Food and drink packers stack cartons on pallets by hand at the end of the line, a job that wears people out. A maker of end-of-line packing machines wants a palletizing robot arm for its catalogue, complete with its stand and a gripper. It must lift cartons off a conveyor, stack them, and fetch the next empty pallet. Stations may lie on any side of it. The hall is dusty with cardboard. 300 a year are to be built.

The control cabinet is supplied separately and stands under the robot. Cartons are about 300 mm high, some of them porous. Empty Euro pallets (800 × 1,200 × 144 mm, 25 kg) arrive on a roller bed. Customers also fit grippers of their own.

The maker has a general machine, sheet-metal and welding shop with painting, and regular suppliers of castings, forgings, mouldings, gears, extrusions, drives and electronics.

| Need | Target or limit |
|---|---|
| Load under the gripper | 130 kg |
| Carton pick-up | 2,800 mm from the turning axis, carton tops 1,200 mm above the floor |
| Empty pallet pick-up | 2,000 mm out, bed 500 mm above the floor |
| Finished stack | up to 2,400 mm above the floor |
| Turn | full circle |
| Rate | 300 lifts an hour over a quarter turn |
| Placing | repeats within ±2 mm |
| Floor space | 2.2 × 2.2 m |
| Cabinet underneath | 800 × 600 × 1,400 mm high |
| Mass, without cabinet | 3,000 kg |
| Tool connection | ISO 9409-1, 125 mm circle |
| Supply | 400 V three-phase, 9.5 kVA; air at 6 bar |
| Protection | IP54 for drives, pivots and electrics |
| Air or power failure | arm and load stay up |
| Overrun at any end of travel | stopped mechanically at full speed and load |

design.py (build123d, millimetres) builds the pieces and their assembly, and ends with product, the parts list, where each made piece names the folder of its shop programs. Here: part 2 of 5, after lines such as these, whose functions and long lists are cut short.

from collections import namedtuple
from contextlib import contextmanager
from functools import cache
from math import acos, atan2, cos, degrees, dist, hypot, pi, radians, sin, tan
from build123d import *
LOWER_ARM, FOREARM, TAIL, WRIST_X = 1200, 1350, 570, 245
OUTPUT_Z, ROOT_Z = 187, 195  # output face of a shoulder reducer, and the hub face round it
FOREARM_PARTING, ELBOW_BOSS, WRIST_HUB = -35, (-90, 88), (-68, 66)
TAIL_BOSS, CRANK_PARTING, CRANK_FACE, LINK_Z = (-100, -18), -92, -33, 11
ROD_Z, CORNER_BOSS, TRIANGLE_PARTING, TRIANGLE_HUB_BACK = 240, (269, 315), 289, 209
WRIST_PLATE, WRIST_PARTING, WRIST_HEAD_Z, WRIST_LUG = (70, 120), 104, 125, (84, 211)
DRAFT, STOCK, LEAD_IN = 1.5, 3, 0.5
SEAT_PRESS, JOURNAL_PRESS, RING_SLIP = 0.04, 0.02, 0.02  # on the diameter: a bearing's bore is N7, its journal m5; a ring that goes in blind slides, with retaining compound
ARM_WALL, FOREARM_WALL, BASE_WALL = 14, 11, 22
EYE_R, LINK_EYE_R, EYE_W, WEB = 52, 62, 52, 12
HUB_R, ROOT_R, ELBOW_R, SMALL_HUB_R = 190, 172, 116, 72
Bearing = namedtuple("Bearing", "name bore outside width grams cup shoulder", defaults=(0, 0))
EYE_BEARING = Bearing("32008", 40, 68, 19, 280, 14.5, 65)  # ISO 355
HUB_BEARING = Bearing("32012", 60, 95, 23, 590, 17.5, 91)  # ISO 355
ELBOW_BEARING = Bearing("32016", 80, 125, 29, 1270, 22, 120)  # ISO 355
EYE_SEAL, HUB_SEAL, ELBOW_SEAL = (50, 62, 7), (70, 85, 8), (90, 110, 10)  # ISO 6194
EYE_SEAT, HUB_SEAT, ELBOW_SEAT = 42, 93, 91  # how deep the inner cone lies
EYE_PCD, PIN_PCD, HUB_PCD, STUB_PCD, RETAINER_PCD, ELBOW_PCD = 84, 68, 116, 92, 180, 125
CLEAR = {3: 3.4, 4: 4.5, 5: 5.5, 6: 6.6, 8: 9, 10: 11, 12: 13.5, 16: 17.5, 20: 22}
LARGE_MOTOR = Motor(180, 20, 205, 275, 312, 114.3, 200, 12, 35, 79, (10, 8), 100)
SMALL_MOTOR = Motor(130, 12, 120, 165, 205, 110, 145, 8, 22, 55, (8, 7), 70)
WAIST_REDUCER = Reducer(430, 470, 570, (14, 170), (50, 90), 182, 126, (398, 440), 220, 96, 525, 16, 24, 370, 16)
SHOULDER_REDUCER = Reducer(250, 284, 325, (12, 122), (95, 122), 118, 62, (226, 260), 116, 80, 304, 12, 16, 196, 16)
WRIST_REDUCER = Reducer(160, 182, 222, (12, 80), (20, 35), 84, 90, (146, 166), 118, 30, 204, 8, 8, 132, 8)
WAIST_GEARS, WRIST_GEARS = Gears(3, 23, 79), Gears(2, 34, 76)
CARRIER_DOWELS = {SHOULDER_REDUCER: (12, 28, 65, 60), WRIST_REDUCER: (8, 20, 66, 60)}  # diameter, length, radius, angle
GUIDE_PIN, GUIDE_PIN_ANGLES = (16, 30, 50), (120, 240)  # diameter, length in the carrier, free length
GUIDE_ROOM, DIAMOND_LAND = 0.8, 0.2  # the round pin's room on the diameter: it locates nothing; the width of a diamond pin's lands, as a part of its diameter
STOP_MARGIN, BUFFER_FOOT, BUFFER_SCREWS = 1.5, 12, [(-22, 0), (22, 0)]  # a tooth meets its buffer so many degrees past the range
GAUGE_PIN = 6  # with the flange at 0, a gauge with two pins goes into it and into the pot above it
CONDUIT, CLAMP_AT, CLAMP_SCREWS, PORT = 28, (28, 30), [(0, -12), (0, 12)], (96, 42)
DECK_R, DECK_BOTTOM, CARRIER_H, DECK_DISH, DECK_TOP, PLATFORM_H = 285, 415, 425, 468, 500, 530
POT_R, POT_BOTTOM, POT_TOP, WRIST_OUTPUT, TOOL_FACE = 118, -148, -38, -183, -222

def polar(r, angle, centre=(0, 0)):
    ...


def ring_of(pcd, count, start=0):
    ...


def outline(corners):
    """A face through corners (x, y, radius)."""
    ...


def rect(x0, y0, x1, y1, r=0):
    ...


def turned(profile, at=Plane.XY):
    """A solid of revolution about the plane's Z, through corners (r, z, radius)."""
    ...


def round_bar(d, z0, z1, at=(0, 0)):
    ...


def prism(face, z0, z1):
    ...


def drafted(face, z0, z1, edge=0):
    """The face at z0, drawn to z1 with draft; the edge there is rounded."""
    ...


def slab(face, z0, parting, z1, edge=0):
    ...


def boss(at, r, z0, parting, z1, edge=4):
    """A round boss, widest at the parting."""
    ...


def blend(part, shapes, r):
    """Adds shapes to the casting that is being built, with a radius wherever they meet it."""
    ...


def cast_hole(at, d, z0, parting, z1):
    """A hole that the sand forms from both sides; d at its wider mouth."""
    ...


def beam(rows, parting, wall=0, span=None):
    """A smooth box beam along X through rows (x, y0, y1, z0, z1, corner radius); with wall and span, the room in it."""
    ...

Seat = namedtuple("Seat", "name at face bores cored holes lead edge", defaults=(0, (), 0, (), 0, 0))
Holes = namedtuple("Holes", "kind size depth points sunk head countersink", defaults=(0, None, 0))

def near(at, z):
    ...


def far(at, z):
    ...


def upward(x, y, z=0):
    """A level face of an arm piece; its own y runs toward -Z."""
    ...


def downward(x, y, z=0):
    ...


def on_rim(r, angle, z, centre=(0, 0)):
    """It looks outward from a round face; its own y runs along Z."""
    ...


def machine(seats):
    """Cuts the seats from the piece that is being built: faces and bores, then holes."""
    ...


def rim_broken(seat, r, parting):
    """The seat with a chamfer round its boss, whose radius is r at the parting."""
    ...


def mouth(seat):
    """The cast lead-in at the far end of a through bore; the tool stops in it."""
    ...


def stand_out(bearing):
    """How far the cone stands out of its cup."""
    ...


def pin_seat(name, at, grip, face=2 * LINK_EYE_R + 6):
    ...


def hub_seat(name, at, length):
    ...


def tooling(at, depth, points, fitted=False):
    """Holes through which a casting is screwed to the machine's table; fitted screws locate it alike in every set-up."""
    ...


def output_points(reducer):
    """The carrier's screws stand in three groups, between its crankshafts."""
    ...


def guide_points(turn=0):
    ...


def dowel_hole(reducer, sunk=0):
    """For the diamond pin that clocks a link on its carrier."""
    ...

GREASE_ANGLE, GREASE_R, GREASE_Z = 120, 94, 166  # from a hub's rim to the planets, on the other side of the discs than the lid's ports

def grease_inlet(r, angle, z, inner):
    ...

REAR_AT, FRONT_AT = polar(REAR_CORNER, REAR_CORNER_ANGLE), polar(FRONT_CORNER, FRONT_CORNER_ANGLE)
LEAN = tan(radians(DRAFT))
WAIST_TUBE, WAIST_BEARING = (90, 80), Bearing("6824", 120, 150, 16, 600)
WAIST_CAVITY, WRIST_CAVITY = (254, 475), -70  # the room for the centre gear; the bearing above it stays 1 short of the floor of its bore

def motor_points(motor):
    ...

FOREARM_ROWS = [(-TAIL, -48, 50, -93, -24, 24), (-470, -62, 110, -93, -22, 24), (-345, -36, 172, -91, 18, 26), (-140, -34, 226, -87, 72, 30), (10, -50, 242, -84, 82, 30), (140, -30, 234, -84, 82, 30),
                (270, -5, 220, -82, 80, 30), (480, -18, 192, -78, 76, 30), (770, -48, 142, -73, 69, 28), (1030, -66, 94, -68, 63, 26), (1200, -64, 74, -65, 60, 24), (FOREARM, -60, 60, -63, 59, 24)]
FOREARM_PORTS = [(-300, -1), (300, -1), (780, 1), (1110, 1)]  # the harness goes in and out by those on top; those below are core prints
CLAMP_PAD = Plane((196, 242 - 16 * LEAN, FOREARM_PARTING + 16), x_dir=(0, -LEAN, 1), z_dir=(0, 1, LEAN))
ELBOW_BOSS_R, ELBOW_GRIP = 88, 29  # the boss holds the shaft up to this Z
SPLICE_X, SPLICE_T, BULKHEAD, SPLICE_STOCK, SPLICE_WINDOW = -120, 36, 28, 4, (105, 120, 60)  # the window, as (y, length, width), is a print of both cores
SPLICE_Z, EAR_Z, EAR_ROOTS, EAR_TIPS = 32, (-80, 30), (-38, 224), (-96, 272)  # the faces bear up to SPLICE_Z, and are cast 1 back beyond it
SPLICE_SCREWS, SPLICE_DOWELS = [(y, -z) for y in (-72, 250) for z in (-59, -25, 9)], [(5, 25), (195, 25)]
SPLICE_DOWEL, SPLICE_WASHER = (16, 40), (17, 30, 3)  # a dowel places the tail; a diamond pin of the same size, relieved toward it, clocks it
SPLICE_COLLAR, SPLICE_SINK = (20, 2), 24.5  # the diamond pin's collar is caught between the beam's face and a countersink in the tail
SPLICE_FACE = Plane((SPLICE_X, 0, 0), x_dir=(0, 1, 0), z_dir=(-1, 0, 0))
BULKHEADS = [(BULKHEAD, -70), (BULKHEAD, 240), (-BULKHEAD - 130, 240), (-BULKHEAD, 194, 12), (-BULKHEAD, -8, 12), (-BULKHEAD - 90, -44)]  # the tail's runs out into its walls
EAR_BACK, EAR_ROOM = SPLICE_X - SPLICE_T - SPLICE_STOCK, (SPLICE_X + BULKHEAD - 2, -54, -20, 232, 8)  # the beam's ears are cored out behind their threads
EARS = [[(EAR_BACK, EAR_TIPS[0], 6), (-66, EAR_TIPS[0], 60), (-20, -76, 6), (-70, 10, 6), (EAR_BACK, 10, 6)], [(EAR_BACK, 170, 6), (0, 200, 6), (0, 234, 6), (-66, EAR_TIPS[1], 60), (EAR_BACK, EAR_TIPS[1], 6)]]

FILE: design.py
@cache
def forearm_outside():
    with BuildPart() as arm:
        add(beam(FOREARM_ROWS, FOREARM_PARTING))
        for x, r, (back, front), hole in ((-TAIL, LINK_EYE_R, TAIL_BOSS, 45), (0, ELBOW_BOSS_R, ELBOW_BOSS, 85), (FOREARM, SMALL_HUB_R, WRIST_HUB, 80)):
            front += STOCK * (x == FOREARM)
            hub = boss((x, 0), r, back - STOCK, FOREARM_PARTING, front)
            if x:
                add(hub)
            else:
                blend(arm, hub, 3)
            add(cast_hole((x, 0), hole, back - STOCK, FOREARM_PARTING, front), mode=Mode.SUBTRACT)
        add(slab(rect(CLAMP_PAD.origin.X - 28, 205, CLAMP_PAD.origin.X + 28, 242, 5), FOREARM_PARTING - 10, FOREARM_PARTING, FOREARM_PARTING + 68, 3))
        add([slab(outline(ear), EAR_Z[0], FOREARM_PARTING, EAR_Z[1], 4) for ear in EARS])
        add([mouth(TAIL_SEATS[0]), mouth(BEAM_SEATS[0])], mode=Mode.SUBTRACT)
        add(turned([(0, ELBOW_GRIP + 1), (49, ELBOW_GRIP + 1), (51, ELBOW_BOSS[1] + 1), (0, ELBOW_BOSS[1] + 1)]), mode=Mode.SUBTRACT)
    return arm.part


@cache
def forearm_room():
    with BuildPart() as room:
        add(beam(FOREARM_ROWS, FOREARM_PARTING, FOREARM_WALL, (-535, 1310)))
        add(slab(rect(*EAR_ROOM), EAR_Z[0] + 14, FOREARM_PARTING, EAR_Z[1] - 14, 4))
        add([round_bar(d, -120, 120, (x, 0)) for x, d in ((-TAIL, 92), (0, 146), (FOREARM, 130))], mode=Mode.SUBTRACT)
        add(prism(Pos(SPLICE_X, 0) * outline(BULKHEADS), -120, 120), mode=Mode.SUBTRACT)
        with BuildSketch(SPLICE_FACE):
            with Locations((SPLICE_WINDOW[0], -FOREARM_PARTING)):
                SlotOverall(*SPLICE_WINDOW[1:])
        extrude(amount=BULKHEAD + 8, both=True)
        for x, side in FOREARM_PORTS:
            with BuildSketch(Plane.XZ.offset(-50)):
                with Locations((x, FOREARM_PARTING)):
                    SlotOverall(*PORT)
            extrude(amount=-side * 135)
    return room.part


def splice_side(side, stock=0):
    """All that belongs to the tail (side -1) or to the beam (side 1); with stock, as it is cast."""
    lean = LEAN * bool(stock)
    face = [(lean * abs(z - FOREARM_PARTING) - stock, z) for z in (-150, *[FOREARM_PARTING] * bool(stock), SPLICE_Z)]
    corners = [*face, (1, SPLICE_Z), (1 + (150 - SPLICE_Z) * LEAN, 150), (1700, 150), (1700, -150)]
    return Plane.XZ * prism(outline([(SPLICE_X + side * x, z) for x, z in corners]), -300, 300)


TAIL_SEATS = [rim_broken(pin_seat("tail pin", far((-TAIL, 0), TAIL_BOSS[0]), TAIL_BOSS[1] - TAIL_BOSS[0]), LINK_EYE_R, FOREARM_PARTING),
              Seat("ears", SPLICE_FACE.offset(SPLICE_T), holes=[Holes("drill", CLEAR[16], SPLICE_T + 1, SPLICE_SCREWS)]),
              Seat("flange", Plane.YZ.offset(SPLICE_X), holes=[Holes("ream", SPLICE_DOWEL[0], SPLICE_DOWEL[1] / 2 + 2, [(y, -z)], countersink=sink) for (y, z), sink in zip(SPLICE_DOWELS, (0, SPLICE_SINK))])]
BEAM_SEATS = [rim_broken(Seat("elbow shaft", far((0, 0), ELBOW_BOSS[0]), 2 * ELBOW_BOSS_R + 6, [(ELBOW_SEAL[0], ELBOW_GRIP - ELBOW_BOSS[0])], 76, [Holes("tap", 10, 22, ring_of(ELBOW_PCD, 6))]), ELBOW_BOSS_R, FOREARM_PARTING),
              rim_broken(hub_seat("wrist hub", far((FOREARM, 0), WRIST_HUB[0]), WRIST_HUB[1] - WRIST_HUB[0]), SMALL_HUB_R, FOREARM_PARTING),
              Seat("flange", SPLICE_FACE, holes=[Holes("tap", 16, 35, SPLICE_SCREWS), Holes("ream", SPLICE_DOWEL[0], SPLICE_DOWEL[1] / 2 + 2, SPLICE_DOWELS)]),
              Seat("conduit clamp", CLAMP_PAD, holes=[Holes("tap", 6, 14, CLAMP_SCREWS)])]
BEAM_SEAL = rim_broken(Seat("seal bore", near((FOREARM, 0), WRIST_HUB[1]), BEAM_SEATS[1].face, [(HUB_SEAL[1], WRIST_HUB[1] - WRIST_HUB[0] - HUB_SEAT + 1)], BEAM_SEATS[1].cored), SMALL_HUB_R, FOREARM_PARTING)
TAIL_TOOLING, BEAM_TOOLING = ([tooling(near((0, 0), 84), 120, points), tooling(far((0, 0), -95), 60, [(x, -y) for x, y in points])]
                              for points in ([(-440, 30), (-230, 30), (-230, 150)], [(0, 170), (190, 110), (640, 70), (900, 35), (1220, 5)]))


def make_forearm_tail():
    back = SPLICE_X - SPLICE_T
    with BuildPart() as tail:
        add(forearm_outside())
        add(splice_side(-1), mode=Mode.INTERSECT)
        add(forearm_room(), mode=Mode.SUBTRACT)
        add([prism(rect(back - 24, root, back, 2 * tip, 10), -120, 120) for root, tip in zip(EAR_ROOTS, EAR_TIPS)], mode=Mode.SUBTRACT)  # the washers' seats
        machine([*TAIL_SEATS, *TAIL_TOOLING])
    return tail.part


def make_forearm_beam():
    with BuildPart() as arm:
        add(forearm_outside())
        add(splice_side(1), mode=Mode.INTERSECT)
        add(forearm_room(), mode=Mode.SUBTRACT)
        machine([*BEAM_SEATS, BEAM_SEAL, *BEAM_TOOLING])
    return arm.part


# ================================================================ triangle
TRIANGLE = [(-10, -44, 20), (38, -20, 10), (FRONT_AT[0] + 34, FRONT_AT[1] - 10, 10), (FRONT_AT[0] - 6, FRONT_AT[1] + 34, 10), (-70, 232, 1100), (REAR_AT[0] + 8, REAR_AT[1] + 42, 10), (REAR_AT[0] - 24, REAR_AT[1] - 32, 10)]
TRIANGLE_WINDOW = [(-8, 70, 30), (140, 218, 12), (-70, 186, 700), (-265, 208, 10)]
TRIANGLE_POCKETS = [[(-84, 16, 9), (-58, 68, 9), (-352, 234, 9), (-376, 184, 9)], [(70, 38, 9), (216, 208, 9), (186, 238, 9), (36, 76, 9)]]
TRIANGLE_HALF, TRIANGLE_WEB = CORNER_BOSS[1] - TRIANGLE_PARTING - 9, 28  # the rods pull beside the plate, so its pockets are shallow and its back is plain
TRIANGLE_FLOOR = TRIANGLE_PARTING - TRIANGLE_HALF + TRIANGLE_WEB


@cache
def triangle_casting():
    back_face, front_face = TRIANGLE_PARTING - TRIANGLE_HALF, TRIANGLE_PARTING + TRIANGLE_HALF
    with BuildPart() as plate:
        add(slab(outline(TRIANGLE), back_face, TRIANGLE_PARTING, front_face, 4))
        for at, r, back, hole in (((0, 0), SMALL_HUB_R, TRIANGLE_HUB_BACK, 80), (REAR_AT, EYE_R, CORNER_BOSS[0], 45), (FRONT_AT, EYE_R, CORNER_BOSS[0], 45)):
            blend(plate, boss(at, r, back, TRIANGLE_PARTING, CORNER_BOSS[1] + STOCK, 2.5), 4)
            add(cast_hole(at, hole, back, TRIANGLE_PARTING, CORNER_BOSS[1] + STOCK), mode=Mode.SUBTRACT)
        window = outline(TRIANGLE_WINDOW)
        add([drafted(window, z, TRIANGLE_PARTING) for z in (front_face + 1, back_face - 1)], mode=Mode.SUBTRACT)
        add([drafted(outline(pocket), front_face + 1, TRIANGLE_FLOOR, 4) for pocket in TRIANGLE_POCKETS], mode=Mode.SUBTRACT)
        add([mouth(seat) for seat in TRIANGLE_SEATS], mode=Mode.SUBTRACT)
    return plate.part


TRIANGLE_SEATS = [rim_broken(hub_seat("hub", near((0, 0), CORNER_BOSS[1]), CORNER_BOSS[1] - TRIANGLE_HUB_BACK), SMALL_HUB_R, TRIANGLE_PARTING),
                  *(rim_broken(pin_seat("rod pin", near(at, CORNER_BOSS[1]), CORNER_BOSS[1] - CORNER_BOSS[0]), EYE_R, TRIANGLE_PARTING) for at in (REAR_AT, FRONT_AT))]
TRIANGLE_TOOLING = tooling(near((0, 0), TRIANGLE_FLOOR), TRIANGLE_WEB + 1, [(-120, 70), (-320, 183), (160, 178)])


def make_triangle():
    with BuildPart() as plate:
        add(triangle_casting())
        machine([*TRIANGLE_SEATS, TRIANGLE_TOOLING])
    return plate.part


# ================================================================ wrist housing
WRIST_CENTRES = WRIST_GEARS.module * (WRIST_GEARS.pinion + WRIST_GEARS.wheel) / 2
WRIST_SIDE = [(-72, -15, 45), (72, POT_BOTTOM + 4, 14), (WRIST_X + 106, POT_BOTTOM + 4, 12), (WRIST_X + 98, 255, 40), (FRONT_AT[0] - 20, 312, 50), (25, 120, 200)]
WRIST_WINDOW, STUB_BOSS_R, WRIST_LUG_R = ((145, 18), (222, 56), 90), 62, EYE_R - 4
LUG_ROOT_R, LUG_ROOT_INSET = 32, 8  # the radius between lug and side plate, and how far inside the plate's edge it ends
WRIST_TUBE, WRIST_BEARING = (70, 63), Bearing("6817", 85, 110, 13, 270)
WRIST_RIB = [(POT_TOP - 10, -40), (POT_TOP + 6, -40, 10), (232, WRIST_PLATE[0] + 2), (232, WRIST_PLATE[0] + 10), (POT_TOP - 10, WRIST_PLATE[0] + 10)]  # from the pot up to the lug, as (y, z)
WRIST_OUTLET, JUNCTION_AT, JUNCTION_SCREWS = polar(74, 200), (WRIST_X + 46, 150), [(-62, 0), (62, 0)]  # the box stands upright beside the rib, out of the forearm's sweep
UNION_SCREWS, PINION_ROOM = [(68, -12), (68, 12)], 76


def lug_core():
    return turned([(0, 40), (39, 40), (40, WRIST_PLATE[0] + 8), (22, WRIST_PLATE[0] + 10), (22, WRIST_PARTING), (20, WRIST_LUG[1] + 30), (0, WRIST_LUG[1] + 30)], near(FRONT_AT, 0))


def lug_root():
    """It spreads the front rod's moment from the lug into the side plate."""
    r, z, reach = WRIST_LUG_R - 1.5, WRIST_PLATE[1] - 0.2, LUG_ROOT_R + 1
    flare = turned([(0, z - 1), (r + reach, z - 1), (r + reach, z), (r, z, LUG_ROOT_R), (r, z + reach), (0, z + reach)], near(FRONT_AT, 0))
    return flare & drafted(Face(outline(WRIST_SIDE).outer_wire().offset_2d(-LUG_ROOT_INSET)), z - 2, z + reach + 1)


def pot_cores():
    """The room for the reducer, and that for the pinion."""
    return [turned([(0, POT_BOTTOM - 4), (87, POT_BOTTOM - 4), (87, WRIST_CAVITY - 4), (36, WRIST_CAVITY - 4), (36, POT_TOP + 4), (0, POT_TOP + 4)], upward(WRIST_X, 0)),
            upward(WRIST_X, 0, -WRIST_CENTRES) * round_bar(80, POT_TOP - PINION_ROOM, POT_TOP + 4)]


@cache
def wrist_casting():
    parting, (a, b, width) = WRIST_PARTING, WRIST_WINDOW
    with BuildPart() as wrist:
        add(slab(outline(WRIST_SIDE), WRIST_PLATE[0], parting, WRIST_PLATE[1], 6))
        window = Pos(*a) * Rot(0, 0, degrees(atan2(b[1] - a[1], b[0] - a[0]))) * rect(-width / 2, -width / 2, dist(a, b) + width / 2, width / 2, width / 2 - 4)
        add([drafted(window, z, parting) for z in (WRIST_PLATE[1] + 1, WRIST_PLATE[0] - 1)], mode=Mode.SUBTRACT)
        add(Plane.YZ * prism(outline(WRIST_RIB), WRIST_X + 82, WRIST_X + 97))
        blend(wrist, boss((0, 0), STUB_BOSS_R, WRIST_PLATE[0] - 1, parting, WRIST_HEAD_Z + STOCK, 2.5), 3)
        blend(wrist, boss(FRONT_AT, WRIST_LUG_R, WRIST_PLATE[0] + 3, parting, WRIST_LUG[1] + STOCK), 4)
        add(lug_root())
        add(turned([(0, POT_BOTTOM - STOCK), (POT_R, POT_BOTTOM - STOCK, 2), (POT_R, POT_TOP - 6, 10), (0, POT_TOP - 6)], upward(WRIST_X, 0)))
        with BuildSketch(upward(WRIST_X, POT_TOP + STOCK)):
            with Locations((0, WRIST_CENTRES)):
                RectangleRounded(SMALL_MOTOR.square + 4, SMALL_MOTOR.square + 4, 16)
        extrude(amount=-PINION_ROOM - 14)
        add(upward(WRIST_X, 0) * round_bar(112, POT_TOP - 10, POT_TOP - 2))
        add(pot_cores(), mode=Mode.SUBTRACT)
        add([cast_hole((0, 0), 64, WRIST_PLATE[0] - 1, parting, WRIST_HEAD_Z + STOCK), lug_core(), mouth(WRIST_SEATS["near"][0]), mouth(WRIST_SEATS["far"][0])], mode=Mode.SUBTRACT)
    return wrist.part


WRIST_SEATS = {
    "bottom": [Seat("reducer seat", downward(WRIST_X, POT_BOTTOM), 2 * POT_R + 6, [(WRIST_REDUCER.body, WRIST_CAVITY - POT_BOTTOM), (WRIST_BEARING.outside + RING_SLIP, WRIST_CAVITY - POT_BOTTOM + WRIST_BEARING.width + 3),
                                                                                 (100, 97), (HUB_SEAL[1], POT_TOP - POT_BOTTOM + 4)], 72,
                    [Holes("tap", WRIST_REDUCER.case_screw, 18, ring_of(WRIST_REDUCER.case_pcd, WRIST_REDUCER.case_count, 22.5))], lead=1, edge=2 * POT_R)],
    "top": [Seat("motor seat", upward(WRIST_X, POT_TOP, -WRIST_CENTRES), 190, [(SMALL_MOTOR.pilot, 6)], 80, [Holes("tap", 8, 16, motor_points(SMALL_MOTOR))])],
    "near": [rim_broken(Seat("stub shaft", near((0, 0), WRIST_HEAD_Z), 130, [(HUB_SEAL[0], WRIST_HEAD_Z - WRIST_PLATE[0])], 58, [Holes("tap", 8, 18, ring_of(STUB_PCD, 6))]), STUB_BOSS_R, WRIST_PARTING),
             rim_broken(Seat("lug", near(FRONT_AT, WRIST_LUG[1]), 2 * EYE_R, cored=42), WRIST_LUG_R, WRIST_PARTING)],
    "far": [Seat("rod pin", far(FRONT_AT, WRIST_PLATE[0]), 0, [(86, WRIST_LUG[0] - WRIST_PLATE[0]), (EYE_SEAL[0], WRIST_LUG[1] - WRIST_PLATE[0] - 1)], 42,
                 [Holes("tap", 6, 14, ring_of(PIN_PCD, 4, 45), WRIST_LUG[0] - WRIST_PLATE[0])])],
    "jig": [Seat("junction box", far(JUNCTION_AT, WRIST_PLATE[0]).rotated((0, 0, 90)), holes=[Holes("tap", 5, 12, JUNCTION_SCREWS)]),
            Seat("grease outlet and rotary union", upward(WRIST_X, POT_TOP - 6), holes=[Holes("tap", 8, 29, [WRIST_OUTLET]), Holes("tap", 5, 12, UNION_SCREWS)]),
            Seat("zero gauge", Plane((WRIST_X + POT_R, POT_BOTTOM + 14, 0), z_dir=(1, 0, 0)), holes=[Holes("ream", GAUGE_PIN, 12, [(0, 0)])])],
}
POT_TOOLING = tooling(upward(WRIST_X, POT_TOP), 115, [polar(104, angle) for angle in (0, 45, 135, 180)])
SIDE_TOOLING = tooling(near((0, 0), WRIST_PLATE[1]), 51, [(110, 120), (300, 70), (95, -70)])


def make_wrist_housing():
    with BuildPart() as wrist:
        add(wrist_casting())
        for seats in (*WRIST_SEATS.values(), [POT_TOOLING, SIDE_TOOLING]):
            machine(seats)
    return wrist.part


# ================================================================ turned pieces
# A profile runs round the half section: corners (radius, z) or (radius, z, chamfer).
PLAY, PRESS, SEAL_PRESS = 0.04, 0.08, 0.2  # on the diameter


def pilot(d):
    """The radius of a spigot that centres in a bore of d."""
    return (d - (PLAY if d < 200 else 0.06)) / 2


def chamfered(profile):
    points = []
    for before, here, after in zip([profile[-1], *profile], profile, [*profile[1:], profile[0]]):
        p = Vector(here[:2])
        points += [tuple(p + (Vector(q[:2]) - p).normalized() * here[2])[:2] for q in (before, after)] if len(here) > 2 else [here]
    return points


def half_section(profile):
    return Plane.XZ * outline(chamfered(profile))


def sleeve_profile(bore, outside, z0, z1, edge=0.5):
    return [(bore / 2, z0, edge), (outside / 2, z0, edge), (outside / 2, z1, edge), (bore / 2, z1, edge)]


def through(screw, depth, points, head=None):
    return Holes("drill", CLEAR[screw], depth + 1, points, 0, head)


Turned = namedtuple("Turned", "profile seats", defaults=((),))


def turned_piece(piece):
    with BuildPart() as part:
        revolve(half_section(piece.profile), Axis.Z)
        machine(piece.seats)
    return part.part


# ---------------------------------------------------------------- pins and shafts: z = 0 under the head
Nut = namedtuple("Nut", "name thread pitch outside width grams")
EYE_NUT, HUB_NUT = Nut("KM8", 40, 1.5, 58, 9, 85), Nut("KM12", 60, 2, 80, 11, 175)  # ISO 2982, drawn tight on the cones and set with threadlocker
Shaft = namedtuple("Shaft", "head head_h screw holes steps nut")  # steps: (diameter, depth of its end); the nut bears at the last
EYE_SPACER, HUB_SPACER, ELBOW_SPACER, HUB_CONE, PRELOAD = 2.5, 26, 28, 21, 0.04
EYE_STACK = 2 * EYE_BEARING.width + EYE_SPACER


def link_pin(grip):
    shank = grip + 3 + EYE_W - EYE_SEAT
    return Shaft(84, 8, 6, ring_of(PIN_PCD, 4, 45), [(EYE_SEAL[0] - PLAY, shank), (EYE_BEARING.bore + JOURNAL_PRESS, shank + EYE_STACK)], EYE_NUT)


SHORT_PIN, LONG_PIN, WRIST_PIN = (link_pin(b - a) for a, b in (CORNER_BOSS, TAIL_BOSS, WRIST_LUG))
HUB_STACK = 2 * HUB_BEARING.width + HUB_SPACER
STUB_SHANK = WRIST_HEAD_Z - WRIST_HUB[0] - HUB_SEAT
STUB_SHAFT = Shaft(112, 10, 8, ring_of(STUB_PCD, 6), [(HUB_SEAL[0] - PLAY, STUB_SHANK), (HUB_BEARING.bore + JOURNAL_PRESS, STUB_SHANK + HUB_STACK)], HUB_NUT)
ELBOW_STACK = (ROOT_Z - ELBOW_SEAT, ROOT_Z - ELBOW_SEAT + 2 * ELBOW_BEARING.width + ELBOW_SPACER)
ELBOW_SHAFT = Shaft(150, 12, 10, ring_of(ELBOW_PCD, 6), [(ELBOW_SEAL[0] - PLAY, ELBOW_STACK[0] - ELBOW_BOSS[0]), (ELBOW_BEARING.bore + JOURNAL_PRESS, ELBOW_STACK[1] - 1 - ELBOW_BOSS[0]),
                                                        (HUB_BEARING.bore + JOURNAL_PRESS, CORNER_BOSS[1] - HUB_CONE - ELBOW_BOSS[0])], HUB_NUT)
RELIEF = 4


def shaft_thread(shaft):
    """Where the thread begins, at the tip, and where it runs out into its relief."""
    end = shaft.steps[-1][1]
    return -end - shaft.nut.width - 2.5, -end + 1


def headed_shaft(shaft, *seats):
    (tip, run_out), r, pitch = shaft_thread(shaft), shaft.nut.thread / 2, shaft.nut.pitch
    root = r - 0.75 * pitch
    profile = [(0, tip), (r, tip, pitch), (r, run_out), (root, run_out), (root, run_out + RELIEF), (shaft.steps[-1][0] / 2, run_out + RELIEF)]
    for (d, _), (wider, depth) in zip(shaft.steps[:0:-1], shaft.steps[-2::-1]):
        profile += [(d / 2, -depth), (wider / 2, -depth, 1)]
    profile += [(shaft.steps[0][0] / 2, 0), (shaft.head / 2, 0, 0.5), (shaft.head / 2, shaft.head_h, 1), (0, shaft.head_h)]
    return Turned(profile, [Seat("head", near((0, 0), shaft.head_h), holes=[through(shaft.screw, shaft.head_h, shaft.holes)]), *seats])


CLAMP_THREAD = Seat("conduit clamp", near((0, 0), ELBOW_SHAFT.head_h), holes=[Holes("tap", 6, 14, CLAMP_SCREWS)])


def make_short_pin():
    return turned_piece(headed_shaft(SHORT_PIN))


def make_long_pin():
    return turned_piece(headed_shaft(LONG_PIN))


def make_wrist_pin():
    return turned_piece(headed_shaft(WRIST_PIN))


def make_stub_shaft():
    return turned_piece(headed_shaft(STUB_SHAFT))


def make_elbow_shaft():
    return turned_piece(headed_shaft(ELBOW_SHAFT, CLAMP_THREAD))

# ---------------------------------------------------------------- caps and spacers: z = 0 on the casting's face
def cup_spigot(bearing, cone, bore):
    """It reaches past the outer cone, whose face lies at z = cone, and clamps the cups."""
    end, r = cone - stand_out(bearing), pilot(bearing.outside)
    return [(bore / 2, cone + 0.5), (bearing.shoulder / 2, cone + 0.5), (bearing.shoulder / 2, end, 0.2), (r, end, 0.3), (r, 0)]


def bearing_cap(bearing, cone, bore, outside, flange, crown, holes):
    profile = [(0, flange + 3), (bore / 2, flange + 3), *cup_spigot(bearing, -cone, bore), (outside / 2, 0, 0.5), (outside / 2, flange, 1), (crown / 2, flange), (crown / 2, flange + 6, 2), (0, flange + 6)]
    return Turned(profile, [Seat("flange", near((0, 0), flange), holes=[through(6, flange, holes)])])


EYE_CONE = EYE_SEAT - EYE_STACK
EYE_CAP = bearing_cap(EYE_BEARING, EYE_CONE, 61, 100, 8, 70, ring_of(EYE_PCD, 4, 45))
HUB_CAP = bearing_cap(HUB_BEARING, HUB_CONE, 86, 134, 8, 100, ring_of(HUB_PCD, 6))
RETAINER_H = 11
RETAINER = Turned([*cup_spigot(ELBOW_BEARING, ELBOW_STACK[1] - ROOT_Z, ELBOW_SEAL[1]), (100, 0, 0.5), (100, RETAINER_H, 1), (ELBOW_SEAL[1] / 2, RETAINER_H, 0.5)],
                  [Seat("flange", near((0, 0), RETAINER_H), holes=[through(8, RETAINER_H, ring_of(RETAINER_PCD, 8, 22.5))])])
SLEEVE_L, SLEEVE_STEP = CORNER_BOSS[1] - HUB_SEAT - ELBOW_STACK[1], 17
ELBOW_SLEEVE = Turned([(HUB_BEARING.bore / 2 + PLAY, 0, 0.5), ((ELBOW_SEAL[0] - PLAY) / 2, 0, 1), ((ELBOW_SEAL[0] - PLAY) / 2, SLEEVE_STEP, 0.5), ((HUB_SEAL[0] - PLAY) / 2, SLEEVE_STEP),
                       ((HUB_SEAL[0] - PLAY) / 2, SLEEVE_L, 1), (HUB_BEARING.bore / 2 + PLAY, SLEEVE_L, 0.5)])


def spacers(bearing, length):
    """The inner and the outer one. Both are ground to suit the measured pair, the inner one shorter by the preload."""
    return Turned(sleeve_profile(bearing.bore + 0.2, bearing.bore + 7, 0, length - PRELOAD)), Turned(sleeve_profile(bearing.outside - 10, bearing.outside - 0.2, 0, length))


HUB_SPACERS, ELBOW_SPACERS = spacers(HUB_BEARING, HUB_SPACER), spacers(ELBOW_BEARING, ELBOW_SPACER)
# Those of an eye are flat rings, ground to suit in the same way, with allowance for the press fits: the nut's force goes through the inner one, not through the rollers.
EYE_SPACERS = (EYE_BEARING.bore + 0.5, 50, EYE_SPACER - PRELOAD), (58, EYE_BEARING.outside - 0.5, EYE_SPACER)


def make_eye_cap():
    return turned_piece(EYE_CAP)


def make_hub_cap():
    return turned_piece(HUB_CAP)


def make_elbow_retainer():
    return turned_piece(RETAINER)


def make_elbow_sleeve():
    return turned_piece(ELBOW_SLEEVE)


def make_eye_cone_spacer():
    return plain_ring(*EYE_SPACERS[0])


def make_eye_cup_spacer():
    return plain_ring(*EYE_SPACERS[1])


def make_hub_cone_spacer():
    return turned_piece(HUB_SPACERS[0])


def make_hub_cup_spacer():
    return turned_piece(HUB_SPACERS[1])


def make_elbow_cone_spacer():
    return turned_piece(ELBOW_SPACERS[0])


def make_elbow_cup_spacer():
    return turned_piece(ELBOW_SPACERS[1])


# ---------------------------------------------------------------- lid, tubes and tool flange
LID_RIM, LID_H, LID_SPIGOT, LID_PORTS = 14, 30, 5, [(0, 110), (0, -110)]  # its spigot centres the motor in the reducer's own bore
LID_R, LID_SCREWS = SHOULDER_REDUCER.flange / 2, ring_of(SHOULDER_REDUCER.case_pcd, SHOULDER_REDUCER.case_count, 11.25)
MOTOR_LID = Turned([(LARGE_MOTOR.pilot / 2, 0, 0.5), (120, 0), (120, -LID_SPIGOT, 0.5), (pilot(SHOULDER_REDUCER.races[1]), -LID_SPIGOT, 1), (pilot(SHOULDER_REDUCER.races[1]), 0), (LID_R, 0, 1), (LID_R, LID_RIM, 1),
                    (140, LID_RIM), (140, LID_H, 2), (LARGE_MOTOR.pilot / 2, LID_H, 0.5)],
                   [Seat("rim", near((0, 0), LID_RIM), holes=[through(12, LID_RIM, LID_SCREWS)]),
                    Seat("motor face", near((0, 0), LID_H), holes=[Holes("tap", 12, 19, motor_points(LARGE_MOTOR)), Holes("tap", 8, LID_H + 3, LID_PORTS)])])
WAIST_TUBE_L, TUBE_GRIP, TUBE_COLLAR = 292, 33, 6  # z = 0 under its collar
# The neck carries the harness's upper grip, and shields the twisting lines from the crank. It ends under the waist motor's power plug; z = 0 on the tube's collar
NECK, NECK_H, NECK_SEAT, NECK_FLANGE, NECK_GRIP = (58, 54), 98, (82, 14), (88, 6), 14  # NECK_GRIP: the depth of its grommet
NECK_TOP = PLATFORM_H + TUBE_COLLAR + NECK_H
WAIST_CABLE_TUBE = Turned([(WAIST_TUBE[1] / 2, -WAIST_TUBE_L, 1), ((WAIST_TUBE[0] - 0.1) / 2, -WAIST_TUBE_L, 1.5), ((WAIST_TUBE[0] - 0.1) / 2, -TUBE_GRIP - 2), ((WAIST_TUBE[0] + PRESS) / 2, -TUBE_GRIP),
                           ((WAIST_TUBE[0] + PRESS) / 2, 0), (49, 0, 0.5), (49, TUBE_COLLAR, 1),
                           (NECK_SEAT[0] / 2, TUBE_COLLAR, 1), (NECK_SEAT[0] / 2, TUBE_COLLAR - NECK_SEAT[1] - 1), (WAIST_TUBE[1] / 2, TUBE_COLLAR - NECK_SEAT[1] - 2)])
WAIST_NECK = Turned([(WAIST_TUBE[1] / 2 - 2, -NECK_SEAT[1]), ((NECK_SEAT[0] + PRESS) / 2, -NECK_SEAT[1], 1), ((NECK_SEAT[0] + PRESS) / 2, 0), (NECK_FLANGE[0] / 2, 0, 0.5), (NECK_FLANGE[0] / 2, NECK_FLANGE[1], 1),
                     (NECK[0] / 2, NECK_FLANGE[1], 3), (NECK[0] / 2, NECK_H, 0.5), (NECK[1] / 2, NECK_H, 0.5), (NECK[1] / 2, 12), (NECK[1] / 2 + 2, 0)])
TUBE_SOCKET = 15
TUBE_TOP = POT_TOP + 28
WRIST_TUBE_L = TUBE_TOP - WRIST_OUTPUT + TUBE_SOCKET
WRIST_CABLE_TUBE = Turned([(WRIST_TUBE[1] / 2, 0, 0.5), ((WRIST_TUBE[0] + PRESS) / 2, 0, 1), ((WRIST_TUBE[0] + PRESS) / 2, TUBE_SOCKET), ((WRIST_TUBE[0] - PLAY) / 2, TUBE_SOCKET + 2),
                           ((WRIST_TUBE[0] - PLAY) / 2, WRIST_TUBE_L, 1), (WRIST_TUBE[1] / 2, WRIST_TUBE_L, 1)])
# ISO 9409-1-125: 160 outside, a recess of 80 H7, ten M10 and two dowel holes; z = 0 on its face
TOOL_D, TOOL_RECESS, TOOL_H, TOOL_HOLES = 160, (80, 9), WRIST_OUTPUT - TOOL_FACE, ring_of(125, 12)
TOOL_SCREWS, TOOL_DOWELS, TOOL_COLLAR = [p for k, p in enumerate(TOOL_HOLES) if k % 6], TOOL_HOLES[::6], 86
TOOL_GREASE_R = 43
TOOL_INLET = grease_inlet(TOOL_COLLAR, GREASE_ANGLE, TOOL_H - 7, TOOL_GREASE_R)  # under the discs; the outlet is above the centre gear
TOOL_FLANGE = Turned([(WRIST_TUBE[1] / 2, TOOL_RECESS[1], 0.5), (TOOL_RECESS[0] / 2, TOOL_RECESS[1]), (TOOL_RECESS[0] / 2, 0, 0.5), (TOOL_D / 2, 0, 1), (TOOL_D / 2, 24), (TOOL_COLLAR, 24, 1), (TOOL_COLLAR, TOOL_H + 6, 1),
                      (WRIST_REDUCER.carrier / 2, TOOL_H + 6, 0.5), (WRIST_REDUCER.carrier / 2, TOOL_H), (WRIST_TUBE[0] / 2, TOOL_H, 0.5), (WRIST_TUBE[0] / 2, TOOL_H - TUBE_SOCKET), (WRIST_TUBE[1] / 2, TOOL_H - TUBE_SOCKET)],
                     [Seat("tool face", far((0, 0), 0), holes=[through(8, TOOL_H, output_points(WRIST_REDUCER), (14, 12)), Holes("tap", 10, 17, TOOL_SCREWS), Holes("ream", 10, TOOL_H + 1, TOOL_DOWELS)]),
                      Seat("carrier face", near((0, 0), TOOL_H), holes=[dowel_hole(WRIST_REDUCER), Holes("drill", 8, 12, [polar(TOOL_GREASE_R, GREASE_ANGLE)])]), TOOL_INLET,
                      Seat("zero gauge", on_rim(TOOL_D / 2, 0, 12), holes=[Holes("ream", GAUGE_PIN, 9, [(0, 0)])])])


def make_motor_lid():
    return turned_piece(MOTOR_LID)


def make_waist_tube():
    return turned_piece(WAIST_CABLE_TUBE)


def make_waist_neck():
    return turned_piece(WAIST_NECK)


def make_wrist_tube():
    return turned_piece(WRIST_CABLE_TUBE)


def make_tool_flange():
    return turned_piece(TOOL_FLANGE)


# ---------------------------------------------------------------- spur gears: a tooth and the keyway lie on +X
# The shop grinds no teeth: they stay as hobbed and case-hardened, with backlash for what the quench moves
# A pinion is drawn against its shaft's shoulder by a screw and a washer in the shaft's end; recess: the room for these (diameter, depth).
Gear = namedtuple("Gear", "module teeth width hub length bore key recess", defaults=((),))  # key: its width, and how far it stands out of the shaft
BACKLASH, SHAFT_SHOULDER, KEYWAY_ROOM = 0.1, 5, 0.1
WAIST_WHEEL_H, WRIST_WHEEL_H = CARRIER_H + 10, WRIST_OUTPUT + WRIST_REDUCER.length + 5
WAIST_PINION = Gear(WAIST_GEARS.module, WAIST_GEARS.pinion, 38, 56, PLATFORM_H - SHAFT_SHOULDER - WAIST_WHEEL_H + 1, LARGE_MOTOR.shaft, (LARGE_MOTOR.key[0], 3), (45, 16))
WAIST_WHEEL = Gear(WAIST_GEARS.module, WAIST_GEARS.wheel, 34, 138, 42, WAIST_BEARING.bore - SEAT_PRESS, (16, 4))
WRIST_PINION = Gear(WRIST_GEARS.module, WRIST_GEARS.pinion, 24, 44, POT_TOP - SHAFT_SHOULDER - WRIST_WHEEL_H + 2, SMALL_MOTOR.shaft, (SMALL_MOTOR.key[0], 3), (30, 2))
WRIST_WHEEL = Gear(WRIST_GEARS.module, WRIST_GEARS.wheel, 20, 98, 26, WRIST_BEARING.bore - SEAT_PRESS, (12, 3))


def gear_blank(gear):
    tip, r = gear.module * (gear.teeth / 2 + 1), gear.bore / 2
    start = [(r, gear.recess[1], 0.5), (gear.recess[0] / 2, gear.recess[1]), (gear.recess[0] / 2, 0, 0.5)] if gear.recess else [(r, 0, 0.5)]
    return [*start, (tip, 0, 0.5), (tip, gear.width, 0.5), (gear.hub / 2, gear.width), (gear.hub / 2, gear.length, 0.5), (r, gear.length, 0.5)]


def keyway_top(gear):
    return gear.bore / 2 + gear.key[1] + 0.3


def keyway_width(gear):
    """DIN 6885. A pinion slides on and bears on its key's flanks: JS9. A wheel's press fit carries over five times the peak torque, so its keyway is free: D10."""
    return gear.key[0] + (0 if gear.recess else KEYWAY_ROOM)


def tooth_outline(gear):
    """Involute teeth of 20 degrees."""
    pitch, involute = gear.module * gear.teeth / 2, lambda a: tan(a) - a
    base, root, tip = pitch * cos(radians(20)), pitch - 1.25 * gear.module, pitch + gear.module + 0.2
    half = lambda r: degrees((pi * gear.module / 2 - BACKLASH) / (2 * pitch) + involute(radians(20)) - involute(acos(min(base / r, 1))))
    radii, edges = [max(base, root) + (tip - max(base, root)) * t for t in (0, 0.15, 0.35, 0.65, 1)], []
    for k in range(gear.teeth):
        at = lambda r, side, turn=0: polar(r, 360 * (k + turn) / gear.teeth + side * half(r))
        for side in (-1, 1):
            edges += [Edge.make_three_point_arc(*(at(r, side) for r in radii[i:i + 3])) for i in (0, 2)]
            if root < base:
                edges.append(Edge.make_line(at(root, side), at(base, side)))
        edges += [Edge.make_line(at(tip, -1), at(tip, 1)), Edge.make_line(at(root, 1), at(root, -1, 1))]
    return Face(Wire(edges))


def spur_gear(gear):
    with BuildPart() as wheel:
        revolve(half_section(gear_blank(gear)), Axis.Z)
        add(prism(tooth_outline(gear), -1, gear.length + 1), mode=Mode.INTERSECT)
        with Locations((keyway_top(gear) / 2, 0, gear.length / 2)):
            Box(keyway_top(gear), keyway_width(gear), gear.length, mode=Mode.SUBTRACT)
    return wheel.part


def make_waist_pinion():
    return spur_gear(WAIST_PINION)


def make_waist_wheel():
    return spur_gear(WAIST_WHEEL)


def make_wrist_pinion():
    return spur_gear(WRIST_PINION)


def make_wrist_wheel():
    return spur_gear(WRIST_WHEEL)


# ================================================================ standard parts
EARTH_PALM, EARTH_END = 2.5, (36, 0, 4.5)  # the thickness of an earth lug, and the mouth of its barrel
EARTH_WASHER = (8.4, 15, 0.8)  # DIN 6798 A, pressed flat


def revolved(profile):
    with BuildPart() as part:
        revolve(half_section(profile), Axis.Z)
    return part.part


def cap_screw(d, length):
    """ISO 4762"""
    head, key = {3: (5.5, 2.5), 4: (7, 3), 5: (8.5, 4), 6: (10, 5), 8: (13, 6), 10: (16, 8), 12: (18, 10), 16: (24, 14), 20: (30, 17)}[d]
    with BuildPart() as screw:
        revolve(half_section([(0, -length), (d / 2, -length, min(0.12 * d, 0.6)), (d / 2, 0), (head / 2, 0), (head / 2, d, d / 10), (0, d)]), Axis.Z)
        with BuildSketch(Plane.XY.offset(d)):
            RegularPolygon(key / 2, 6, major_radius=False)
        extrude(amount=-0.55 * d, mode=Mode.SUBTRACT)
    return screw.part


def countersunk_screw(d, length, head, key):
    """ISO 10642; z = 0 on top of its head."""
    with BuildPart() as screw:
        revolve(half_section([(0, -length), (d / 2, -length, d / 10), (d / 2, (d - head) / 2), (head / 2, 0), (0, 0)]), Axis.Z)
        with BuildSketch():
            RegularPolygon(key / 2, 6, major_radius=False)
        extrude(amount=-0.4 * d, mode=Mode.SUBTRACT)
    return screw.part


def set_screw(d, length):
    """ISO 4026"""
    with BuildPart() as screw:
        revolve(half_section([(0, -length), (d / 2, -length, 0.6), (d / 2, 0), (0, 0)]), Axis.Z)
        with BuildSketch():
            RegularPolygon(d / 4, 6, major_radius=False)
        extrude(amount=-d / 2, mode=Mode.SUBTRACT)
    return screw.part


def dowel(d, length):
    """ISO 2338"""
    return revolved([(0, 0), (d / 2, 0, d / 10), (d / 2, length, d / 10), (0, length)])


def plain_ring(bore, outside, width):
    return revolved([(bore / 2, 0), (outside / 2, 0), (outside / 2, width), (bore / 2, width)])


def o_ring(bore, cord):
    with BuildPart() as ring:
        Torus((bore + cord) / 2, cord / 2)
    return ring.part


def o_ring_groove(ring, z):
    """In a face at z: it squeezes the cord by a fifth."""
    bore, cord = ring
    return turned([(bore / 2 - 0.15 * cord, z - 0.8 * cord), (bore / 2 + 1.15 * cord, z - 0.8 * cord), (bore / 2 + 1.15 * cord, z + 0.8 * cord), (bore / 2 - 0.15 * cord, z + 0.8 * cord)])


def diamond_pin(d, length):
    """Its free half is relieved on both sides along X."""
    with BuildPart() as pin:
        add(dowel(d, length))
        with Locations((d / 2, 0, length), (-d / 2, 0, length)):
            Box(d / 4, d, length + 4, mode=Mode.SUBTRACT)
    return pin.part


def locating_pin(d, held, free, relieved=True, collar=None):
    """Its shank is pressed in under z = 0; the head slides, and has a taper nose. A relieved head is a diamond: it bears on two lands, and gives along X."""
    shank, r = (d + JOURNAL_PRESS) / 2, (d - (PLAY if relieved else GUIDE_ROOM)) / 2
    with BuildPart() as pin:
        revolve(half_section([(0, -held), (shank, -held, d / 10), (shank, 0), (r, 0), (r, 0.8 * free), (0.3 * d, free), (0, free)]), Axis.Z)
        if relieved:
            land, waist = DIAMOND_LAND * r, 0.75 * r
            with BuildSketch():
                Circle(d)
                Polygon((waist, 0), (land, r + PLAY), (-land, r + PLAY), (-waist, 0), (-land, -r - PLAY), (land, -r - PLAY), align=None, mode=Mode.SUBTRACT)
            extrude(amount=free, mode=Mode.SUBTRACT)
        if collar:
            with BuildSketch():
                Circle(collar[0] / 2)
            extrude(amount=collar[1])
    return pin.part


def clocking_pin(d, length, collar=None):
    return locating_pin(d, length / 2, length / 2, collar=collar)


def eye_bolt():
    """DIN 580 M20; its ring lies in XZ."""
    with BuildPart() as bolt:
        revolve(half_section([(0, -30), (10, -30, 1), (10, 0), (20, 0), (20, 6), (13, 13), (0, 13)]), Axis.Z)
        with Locations((0, 0, 35)):
            Torus(28, 8, rotation=(90, 0, 0))
    return bolt.part


def stop_buffer(length, width, height):
    """Urethane, bonded on a steel foot."""
    with BuildPart() as block:
        with BuildSketch():
            RectangleRounded(length, width, 8)
        extrude(amount=height)
        fillet(block.edges().group_by(Axis.Z)[-1], 5)
        with Locations(*((x, y, height) for x, y in BUFFER_SCREWS)):
            CounterBoreHole(CLEAR[8] / 2, 8, height - BUFFER_FOOT)
    return block.part


def lip_seal(shaft, outside, width, bite):
    """bite: how far the free lip stands into the shaft."""
    a, b = shaft / 2, outside / 2
    return revolved([(a + 1.5, 0), (b, 0), (b, width), (b - 1.5, width), (b - 1.5, 2), (a + 2.5, 2), (a + 2.5, width - 1), (a + 1, width - 1), (a - bite, width - 2.5), (a - bite, width - 4)])


def shaft_seal(shaft, outside, width):
    """ISO 6194, with a rubber jacket"""
    return lip_seal(shaft, outside + SEAL_PRESS, width, round((outside - shaft) / 18, 1))


def grommet(bore, depth, holes, lip=4):
    """It grips each line, and stands 0.4 into its bore; z = 0 under its lip."""
    with BuildPart() as plug:
        revolve(half_section([(0, -depth), (bore / 2 + 0.4, -depth, 1.5), (bore / 2 + 0.4, 0), (bore / 2 + lip, 0), (bore / 2 + lip, 2), (0, 2)]), Axis.Z)
        for d, x, y in holes:
            with Locations((x, y)):
                Hole(d / 2)
    return plug.part


def port_grommet(lean):
    """In a slot along X; it grips the conduit, which leans so many degrees toward +X."""
    with BuildPart() as plug:
        with BuildSketch():
            SlotOverall(PORT[0] + 0.8, PORT[1] + 0.8)
        extrude(amount=15, both=True)
        fillet(plug.edges().filter_by(Axis.Z, reverse=True), 3)
        Cylinder(CONDUIT / 2, 120, rotation=(0, lean, 0), mode=Mode.SUBTRACT)
    return plug.part


def tube_liner():
    """It rounds the lower lip of the waist tube, at z = 0."""
    a, b = WAIST_TUBE[1] / 2, WAIST_TUBE[0] / 2 - 0.5
    with BuildPart() as liner:
        revolve(Plane.XZ * outline([(a + 0.3, 24), (a - 3, 24, 2), (a - 3, -8, 6), (b, -8, 1), (b, 0), (a + 0.3, 0)]), Axis.Z)
    return liner.part


def earth_lug():
    """DIN 46235, 16 mm2 for M8; its barrel points to +X."""
    with BuildPart() as lug:
        with BuildSketch():
            with Locations((6, 0)):
                SlotCenterToCenter(12, 13)
            Circle(4.2, mode=Mode.SUBTRACT)
        extrude(amount=EARTH_PALM)
        with BuildSketch(Plane.YZ.offset(EARTH_END[0])):
            with Locations((0, EARTH_END[2])):
                Circle(4.25)
        extrude(amount=-22)
    return lug.part


def taper_ring(bearing, inner):
    """The cone with its rollers and cage, or the cup; the cone's large end is at z = 0, the cup's wide face at the full width."""
    a, b, w, edge = bearing.bore / 2, bearing.outside / 2, bearing.width, stand_out(bearing)
    large, small, land = bearing.shoulder / 2 - 1, a + 0.62 * (b - a), a + 0.22 * (b - a)
    cone = [(a, 0, 1), (a + 0.5 * (b - a), 0), (large, edge), (small + (large - small) / bearing.cup, w - 1), (land, w - 1), (land, w), (a, w, 0.5)]
    return revolved(cone if inner else [(large + 0.03, edge), (b, edge, 0.3), (b, w, 1), (small + 0.03, w)])


def ball_ring(bearing, inner):
    """The inner ring with its balls, or the outer ring."""
    a, b, w = bearing.bore / 2, bearing.outside / 2, bearing.width
    land, track, gap = b - 0.3 * (b - a), b - 0.18 * (b - a), 0.03
    if inner:
        return revolved([(a, 0, 0.5), (a + 0.3 * (b - a), 0), (a + 0.3 * (b - a), 0.25 * w), (land, 0.25 * w), (track, 0.4 * w), (track, 0.6 * w), (land, 0.75 * w), (a + 0.3 * (b - a), 0.75 * w), (a + 0.3 * (b - a), w), (a, w, 0.5)])
    return revolved([(land + gap, 0), (b, 0, 0.5), (b, w, 0.5), (land + gap, w), (land + gap, 0.75 * w), (track + gap, 0.6 * w), (track + gap, 0.4 * w), (land + gap, 0.25 * w)])


def lock_nut(nut):
    with BuildPart() as ring:
        revolve(half_section([(nut.thread / 2, 0), (nut.outside / 2 - 4, 0), (nut.outside / 2, 2), (nut.outside / 2, nut.width, 0.5), (nut.thread / 2, nut.width)]), Axis.Z)
        with PolarLocations(nut.outside / 2, 4):
            Box(5, 6, 3 * nut.width, mode=Mode.SUBTRACT)
    return ring.part


def hex_fitting(thread, depth, across, top, bore=0):
    """A threaded stub under z = 0, a hexagon on it, and a turned top."""
    with BuildPart() as fitting:
        revolve(half_section([(bore / 2, -depth), (thread / 2, -depth, 0.6), (thread / 2, 4), *top, (bore / 2, top[-1][1])]), Axis.Z)
        with BuildSketch():
            RegularPolygon(across / 2, 6, major_radius=False)
            Circle(thread / 2 - 1, mode=Mode.SUBTRACT)
        extrude(amount=4)
    return fitting.part


def grease_nipple():
    """DIN 71412"""
    return hex_fitting(8, 6, 10, [(2.4, 6), (2.4, 8), (3.25, 9.5), (2, 12)])


# ================================================================ servo motors: z = 0 on the mounting face
MOTOR_RINGS = {LARGE_MOTOR: (122, 2.5), SMALL_MOTOR: (115, 2.5)}
Plug = namedtuple("Plug", "d length thread y")
POWER_PLUG, ENCODER_PLUG = Plug(32, 64, 23, 19), Plug(22, 46, 16, -16)
SOCKET_DEPTH = 10
MOTOR_SEAL, MOTOR_SEAL_Z = (6, 0.5), 3  # the shaft seal's width and bite, and where its back lies; its lip looks toward the gears


def motor_bearing_z(motor):
    """The bearings' width, and where the front and the rear one begin."""
    width = round(motor.shaft / 2)
    return width, 4, motor.stator - width


def socket_plane(motor, plug):
    """The sockets stand on the -X flat, and look toward the flange."""
    return far((-motor.square / 2 - 20, plug.y), motor.stator - 26 if plug is POWER_PLUG else motor.brake - 30)


def motor_case(motor):
    (width, front, rear), seat, room = motor_bearing_z(motor), motor.shaft + 4, motor.square / 2 - 12
    with BuildPart() as case:
        with BuildSketch():
            RectangleRounded(motor.square, motor.square, motor.square / 12)
            with Locations(*motor_points(motor)):
                Circle(CLEAR[motor.screw] / 2, mode=Mode.SUBTRACT)
        extrude(amount=motor.flange)
        for z0, z1, inset in ((motor.flange, motor.stator, 3), (motor.stator, motor.stator + 2, 4.5), (motor.stator + 2, motor.brake, 3)):
            with BuildSketch(Plane.XY.offset(z0)):
                RegularPolygon(motor.square / 2 - inset, 8, major_radius=False, rotation=22.5)
            extrude(amount=z1 - z0)
        add(turned([(0, motor.brake), (0.36 * motor.square, motor.brake), (0.34 * motor.square, motor.encoder, 8), (0, motor.encoder)]))
        add(round_bar(motor.pilot - PLAY, -3.2, 0))
        for plug in (POWER_PLUG, ENCODER_PLUG):
            with BuildSketch(socket_plane(motor, plug)):
                with Locations((18, 0)):
                    SlotCenterToCenter(36, plug.d - 2)
            extrude(amount=-24)
            add(socket_plane(motor, plug) * round_bar(plug.thread, -SOCKET_DEPTH - 2, 1), mode=Mode.SUBTRACT)
        inside = [(0, -4), (seat - 8, -4), (seat - 8, front), (seat, front), (seat, front + width + 2), (room, front + width + 2), (room, rear - 2), (seat, rear - 2), (seat, motor.stator), (seat - 8, motor.stator),
                  (seat - 8, motor.stator + 6), (room - 6, motor.stator + 6), (room - 6, motor.brake - 6), (0.28 * motor.square, motor.brake - 6), (0.28 * motor.square, motor.encoder - 6), (0, motor.encoder - 6)]
        add([turned(inside), o_ring_groove(MOTOR_RINGS[motor], 0)], mode=Mode.SUBTRACT)
    return case.part


def motor_stator(motor):
    """The stack, with the heads of its winding."""
    (width, front, rear), a, b = motor_bearing_z(motor), motor.rotor_d / 2 + 0.7, motor.square / 2 - 12
    z0, z1 = front + width + 6, rear - 6
    return revolved([(a + 4, z0, 3), (b - 5, z0, 3), (b - 5, z0 + 14), (b, z0 + 14), (b, z1 - 14), (b - 5, z1 - 14), (b - 5, z1, 3), (a + 4, z1, 3), (a + 4, z1 - 14), (a, z1 - 14), (a, z0 + 14), (a + 4, z0 + 14)])


def motor_rotor(motor):
    """With its key on +X, and a centre thread in the shaft's end."""
    (width, front, rear), r, journal = motor_bearing_z(motor), (motor.shaft - PLAY / 2) / 2, motor.shaft / 2 + 2.5
    z0, z1, magnets = front + width + 0.03, rear - 0.03, motor.rotor_d / 2
    with BuildPart() as rotor:
        revolve(half_section([(0, 28 - motor.shaft_l), (motor.screw / 2, 28 - motor.shaft_l), (motor.screw / 2, -motor.shaft_l), (r, -motor.shaft_l, 1), (r, -SHAFT_SHOULDER), (journal, -SHAFT_SHOULDER), (journal, z0), (journal + 5, z0), (journal + 5, z0 + 20),
                              (magnets, z0 + 20), (magnets, z1 - 20), (journal + 5, z1 - 20), (journal + 5, z1), (journal, z1), (journal, motor.brake - 10), (6, motor.brake - 10), (6, motor.brake + 20), (0, motor.brake + 20)]), Axis.Z)
        with BuildSketch(Plane.YZ.offset(r + 3)):
            with Locations((0, -motor.shaft_l / 2 - 4)):
                SlotOverall(motor.shaft_l - 18, motor.key[0] - PLAY, rotation=90)
        extrude(amount=-motor.key[1])
    return rotor.part


def motor_bearing(motor):
    return revolved(sleeve_profile(motor.shaft + 5 + PLAY, 2 * motor.shaft + 8, 0, motor_bearing_z(motor)[0], 1))


def motor_seal(motor):
    """It keeps the reducer's grease from bearing, winding and brake."""
    return lip_seal(motor.shaft + 5, 2 * motor.shaft - 8, *MOTOR_SEAL)


def motor_brake(motor):
    a, b, z0, z1 = motor.shaft / 2 + 2.6, motor.square / 2 - 18, motor.stator + 6, motor.brake - 12
    return revolved([(a + 6, z0), (b, z0), (b, z1 - 13), (b - 8, z1 - 13), (b - 8, z1 - 6), (b, z1 - 6), (b, z1), (a, z1), (a, z1 - 13), (a + 6, z1 - 13)])


def motor_encoder(motor):
    return revolved([(6.05, motor.brake), (0.28 * motor.square, motor.brake), (0.28 * motor.square, motor.brake + 4), (24, motor.brake + 4), (24, motor.brake + 28, 1), (0, motor.brake + 28), (0, motor.brake + 22), (6.05, motor.brake + 22)])


def motor_plug(plug):
    """A keyed round plug; z = 0 on the socket's face."""
    r = plug.d / 2
    return revolved([(0, -SOCKET_DEPTH), (plug.thread / 2, -SOCKET_DEPTH, 0.6), (plug.thread / 2, 0), (r, 0, 1), (r, 18, 1), (r - 2, 18), (r - 2, plug.length - 16), (r - 1, plug.length - 16), (r - 1, plug.length - 6), (r - 5, plug.length), (0, plug.length)])


# ================================================================ cycloidal reducers: z = 0 on the output face
CARRIER_RINGS = {WAIST_REDUCER: (330, 3.5), SHOULDER_REDUCER: (228, 3), WRIST_REDUCER: (100, 2.5)}  # each lies between the grease and whatever hole leads outside
CASE_RINGS = {SHOULDER_REDUCER: (272, 3), WRIST_REDUCER: (186, 2)}
ECCENTRIC, COUNTERBORE = 1.2, 22
Zones = namedtuple("Zones", "seal bearing front back disc planet planet_z")  # widths; the ends of the carrier's plates; where the planets lie


def zones(reducer):
    seal, bearing, planet = round(0.07 * reducer.length), round(0.16 * reducer.length), round(0.11 * reducer.length)
    front, back = reducer.case_z[0] + seal + bearing, min(reducer.case_z[1], reducer.length) - seal - bearing
    return Zones(seal, bearing, front, back, (back - front - 3) / 2, planet, reducer.length - 1 - planet if reducer is WRIST_REDUCER else 2)


def case_points(reducer):
    return ring_of(reducer.case_pcd, reducer.case_count, 180 / reducer.case_count)


WAIST_INLET = on_rim(WAIST_REDUCER.flange / 2, 0, sum(WAIST_REDUCER.flange_z) / 2)


def columns(reducer, grow=0):
    """The carrier's three columns, which take its screws through the discs."""
    span = 15 if reducer is WRIST_REDUCER else 27
    with BuildSketch() as sketch:
        for angle in (60, 180, 300):
            with BuildLine(mode=Mode.PRIVATE) as middle:
                CenterArc((0, 0), reducer.out_pcd / 2, angle - span, 2 * span)
            SlotArc(middle.wire(), 1.6 * reducer.out_screw + 2 * grow)
    return sketch.sketch


def reducer_case(reducer):
    z, race, body, flange = zones(reducer), reducer.races[1] / 2, pilot(reducer.body), reducer.flange / 2
    (c0, c1), (f0, f1) = reducer.case_z, reducer.flange_z
    rear = [(flange, f1, 1), (body, f1), (body, c1, 1)] if f1 < c1 else [(flange, f1, 1)]
    with BuildPart() as case:
        revolve(half_section([(race, c0), (body, c0, 1), (body, f0), (flange, f0, 1), *rear, (race, c1), (race, z.back), (race - 2, z.back), (race - 2, z.front), (race, z.front)]), Axis.Z)
        with Locations(*case_points(reducer)):
            Hole(CLEAR[reducer.case_screw] / 2)
        if reducer in CASE_RINGS:
            add(o_ring_groove(CASE_RINGS[reducer], f1), mode=Mode.SUBTRACT)
        if reducer is WAIST_REDUCER:  # the grease inlet leads down through the wall, and opens under the discs
            wall = (race + body) / 2
            add([WAIST_INLET * round_bar(8, -10, 1), WAIST_INLET * round_bar(5, wall - flange - 3, 0), round_bar(6, WAIST_INLET.origin.Z - 3, z.back + 3, (wall, 0)), on_rim(wall, 0, z.back - 1) * round_bar(5, -12, 1)], mode=Mode.SUBTRACT)
    return case.part


def reducer_carrier(reducer):
    z, bore, core, r = zones(reducer), reducer.bore / 2, (reducer.races[0] - PLAY) / 2, pilot(reducer.carrier)
    collar, near_z, far_z, lip = reducer.races[0] / 2 + 3, z.front - z.bearing - 0.03, z.back + z.bearing + 0.03, reducer.case_z[0] - 1
    seal = [(ELBOW_SEAL[1] / 2, reducer.length), (ELBOW_SEAL[1] / 2, reducer.length - 12), (47, reducer.length - 12), (47, reducer.length - 18), (bore, reducer.length - 18)] if reducer is WAIST_REDUCER else [(bore, reducer.length)]
    with BuildPart() as carrier:
        revolve(half_section([(bore, 0), (r, 0, 1), (r, lip), (collar, lip), (collar, near_z), (core, near_z), (core, z.front), (bore, z.front)]), Axis.Z)
        extrude(Pos(0, 0, z.front) * columns(reducer), z.back - z.front, dir=(0, 0, 1))
        revolve(half_section([(bore, z.back), (core, z.back), (core, far_z), (collar, far_z), (collar, reducer.length, 1), *seal]), Axis.Z)
        for at in ring_of(reducer.crank_pcd, 3):
            add([round_bar(0.4 * reducer.planet, z.bearing / 2, reducer.length - z.bearing / 2, at), round_bar(reducer.planet + 3, z.planet_z - 3, z.planet_z + z.planet + 3, at)], mode=Mode.SUBTRACT)
        if reducer is SHOULDER_REDUCER:
            machine([Seat("through screws", near((0, 0), reducer.length), holes=[through(16, reducer.length, output_points(reducer), (26, COUNTERBORE))])])
        else:
            add([round_bar(reducer.out_screw, 0, 2 * reducer.out_screw, at) for at in output_points(reducer)], mode=Mode.SUBTRACT)
        if reducer is WAIST_REDUCER:
            add([round_bar(GUIDE_PIN[0], 0, GUIDE_PIN[1], at) for at in guide_points()], mode=Mode.SUBTRACT)
        else:
            d, length, *place = CARRIER_DOWELS[reducer]
            add(round_bar(d, 0, length / 2, polar(*place)), mode=Mode.SUBTRACT)
        add(o_ring_groove(CARRIER_RINGS[reducer], 0), mode=Mode.SUBTRACT)
    return carrier.part


def main_bearing(reducer):
    return revolved(sleeve_profile(*reducer.races, 0, zones(reducer).bearing, 1))


def reducer_seal(reducer):
    return lip_seal(reducer.races[0] + 6, reducer.races[1], zones(reducer).seal - 0.5, round((reducer.races[1] - reducer.races[0]) / 18, 1))


def cycloid_disc(reducer):
    """About its own centre."""
    with BuildPart() as disc:
        with BuildSketch():
            Circle(reducer.races[1] / 2 - 2.2 - ECCENTRIC)
            Circle(reducer.bore / 2 + ECCENTRIC, mode=Mode.SUBTRACT)
            add(columns(reducer, ECCENTRIC + 0.5), mode=Mode.SUBTRACT)
            with PolarLocations(reducer.crank_pcd / 2, 3):
                Circle(0.25 * reducer.planet, mode=Mode.SUBTRACT)
        extrude(amount=zones(reducer).disc)
    return disc.part


def disc_places(reducer):
    z = zones(reducer)
    return [Pos(ECCENTRIC, 0, z.front + 1), Pos(-ECCENTRIC, 0, z.front + 2 + z.disc)]


def crankshaft(reducer):
    """With its two eccentrics and its planet gear."""
    z = zones(reducer)
    with BuildPart() as crank:
        add(round_bar(0.4 * reducer.planet - PLAY, z.bearing / 2 + 0.5, reducer.length - z.bearing / 2 - 0.5))
        add(round_bar(reducer.planet, z.planet_z, z.planet_z + z.planet))
        add([at * round_bar(0.5 * reducer.planet - PLAY, 0, z.disc) for at in disc_places(reducer)])
    return crank.part


def sun_r(reducer):
    return (reducer.crank_pcd - reducer.planet) / 2 - 0.4
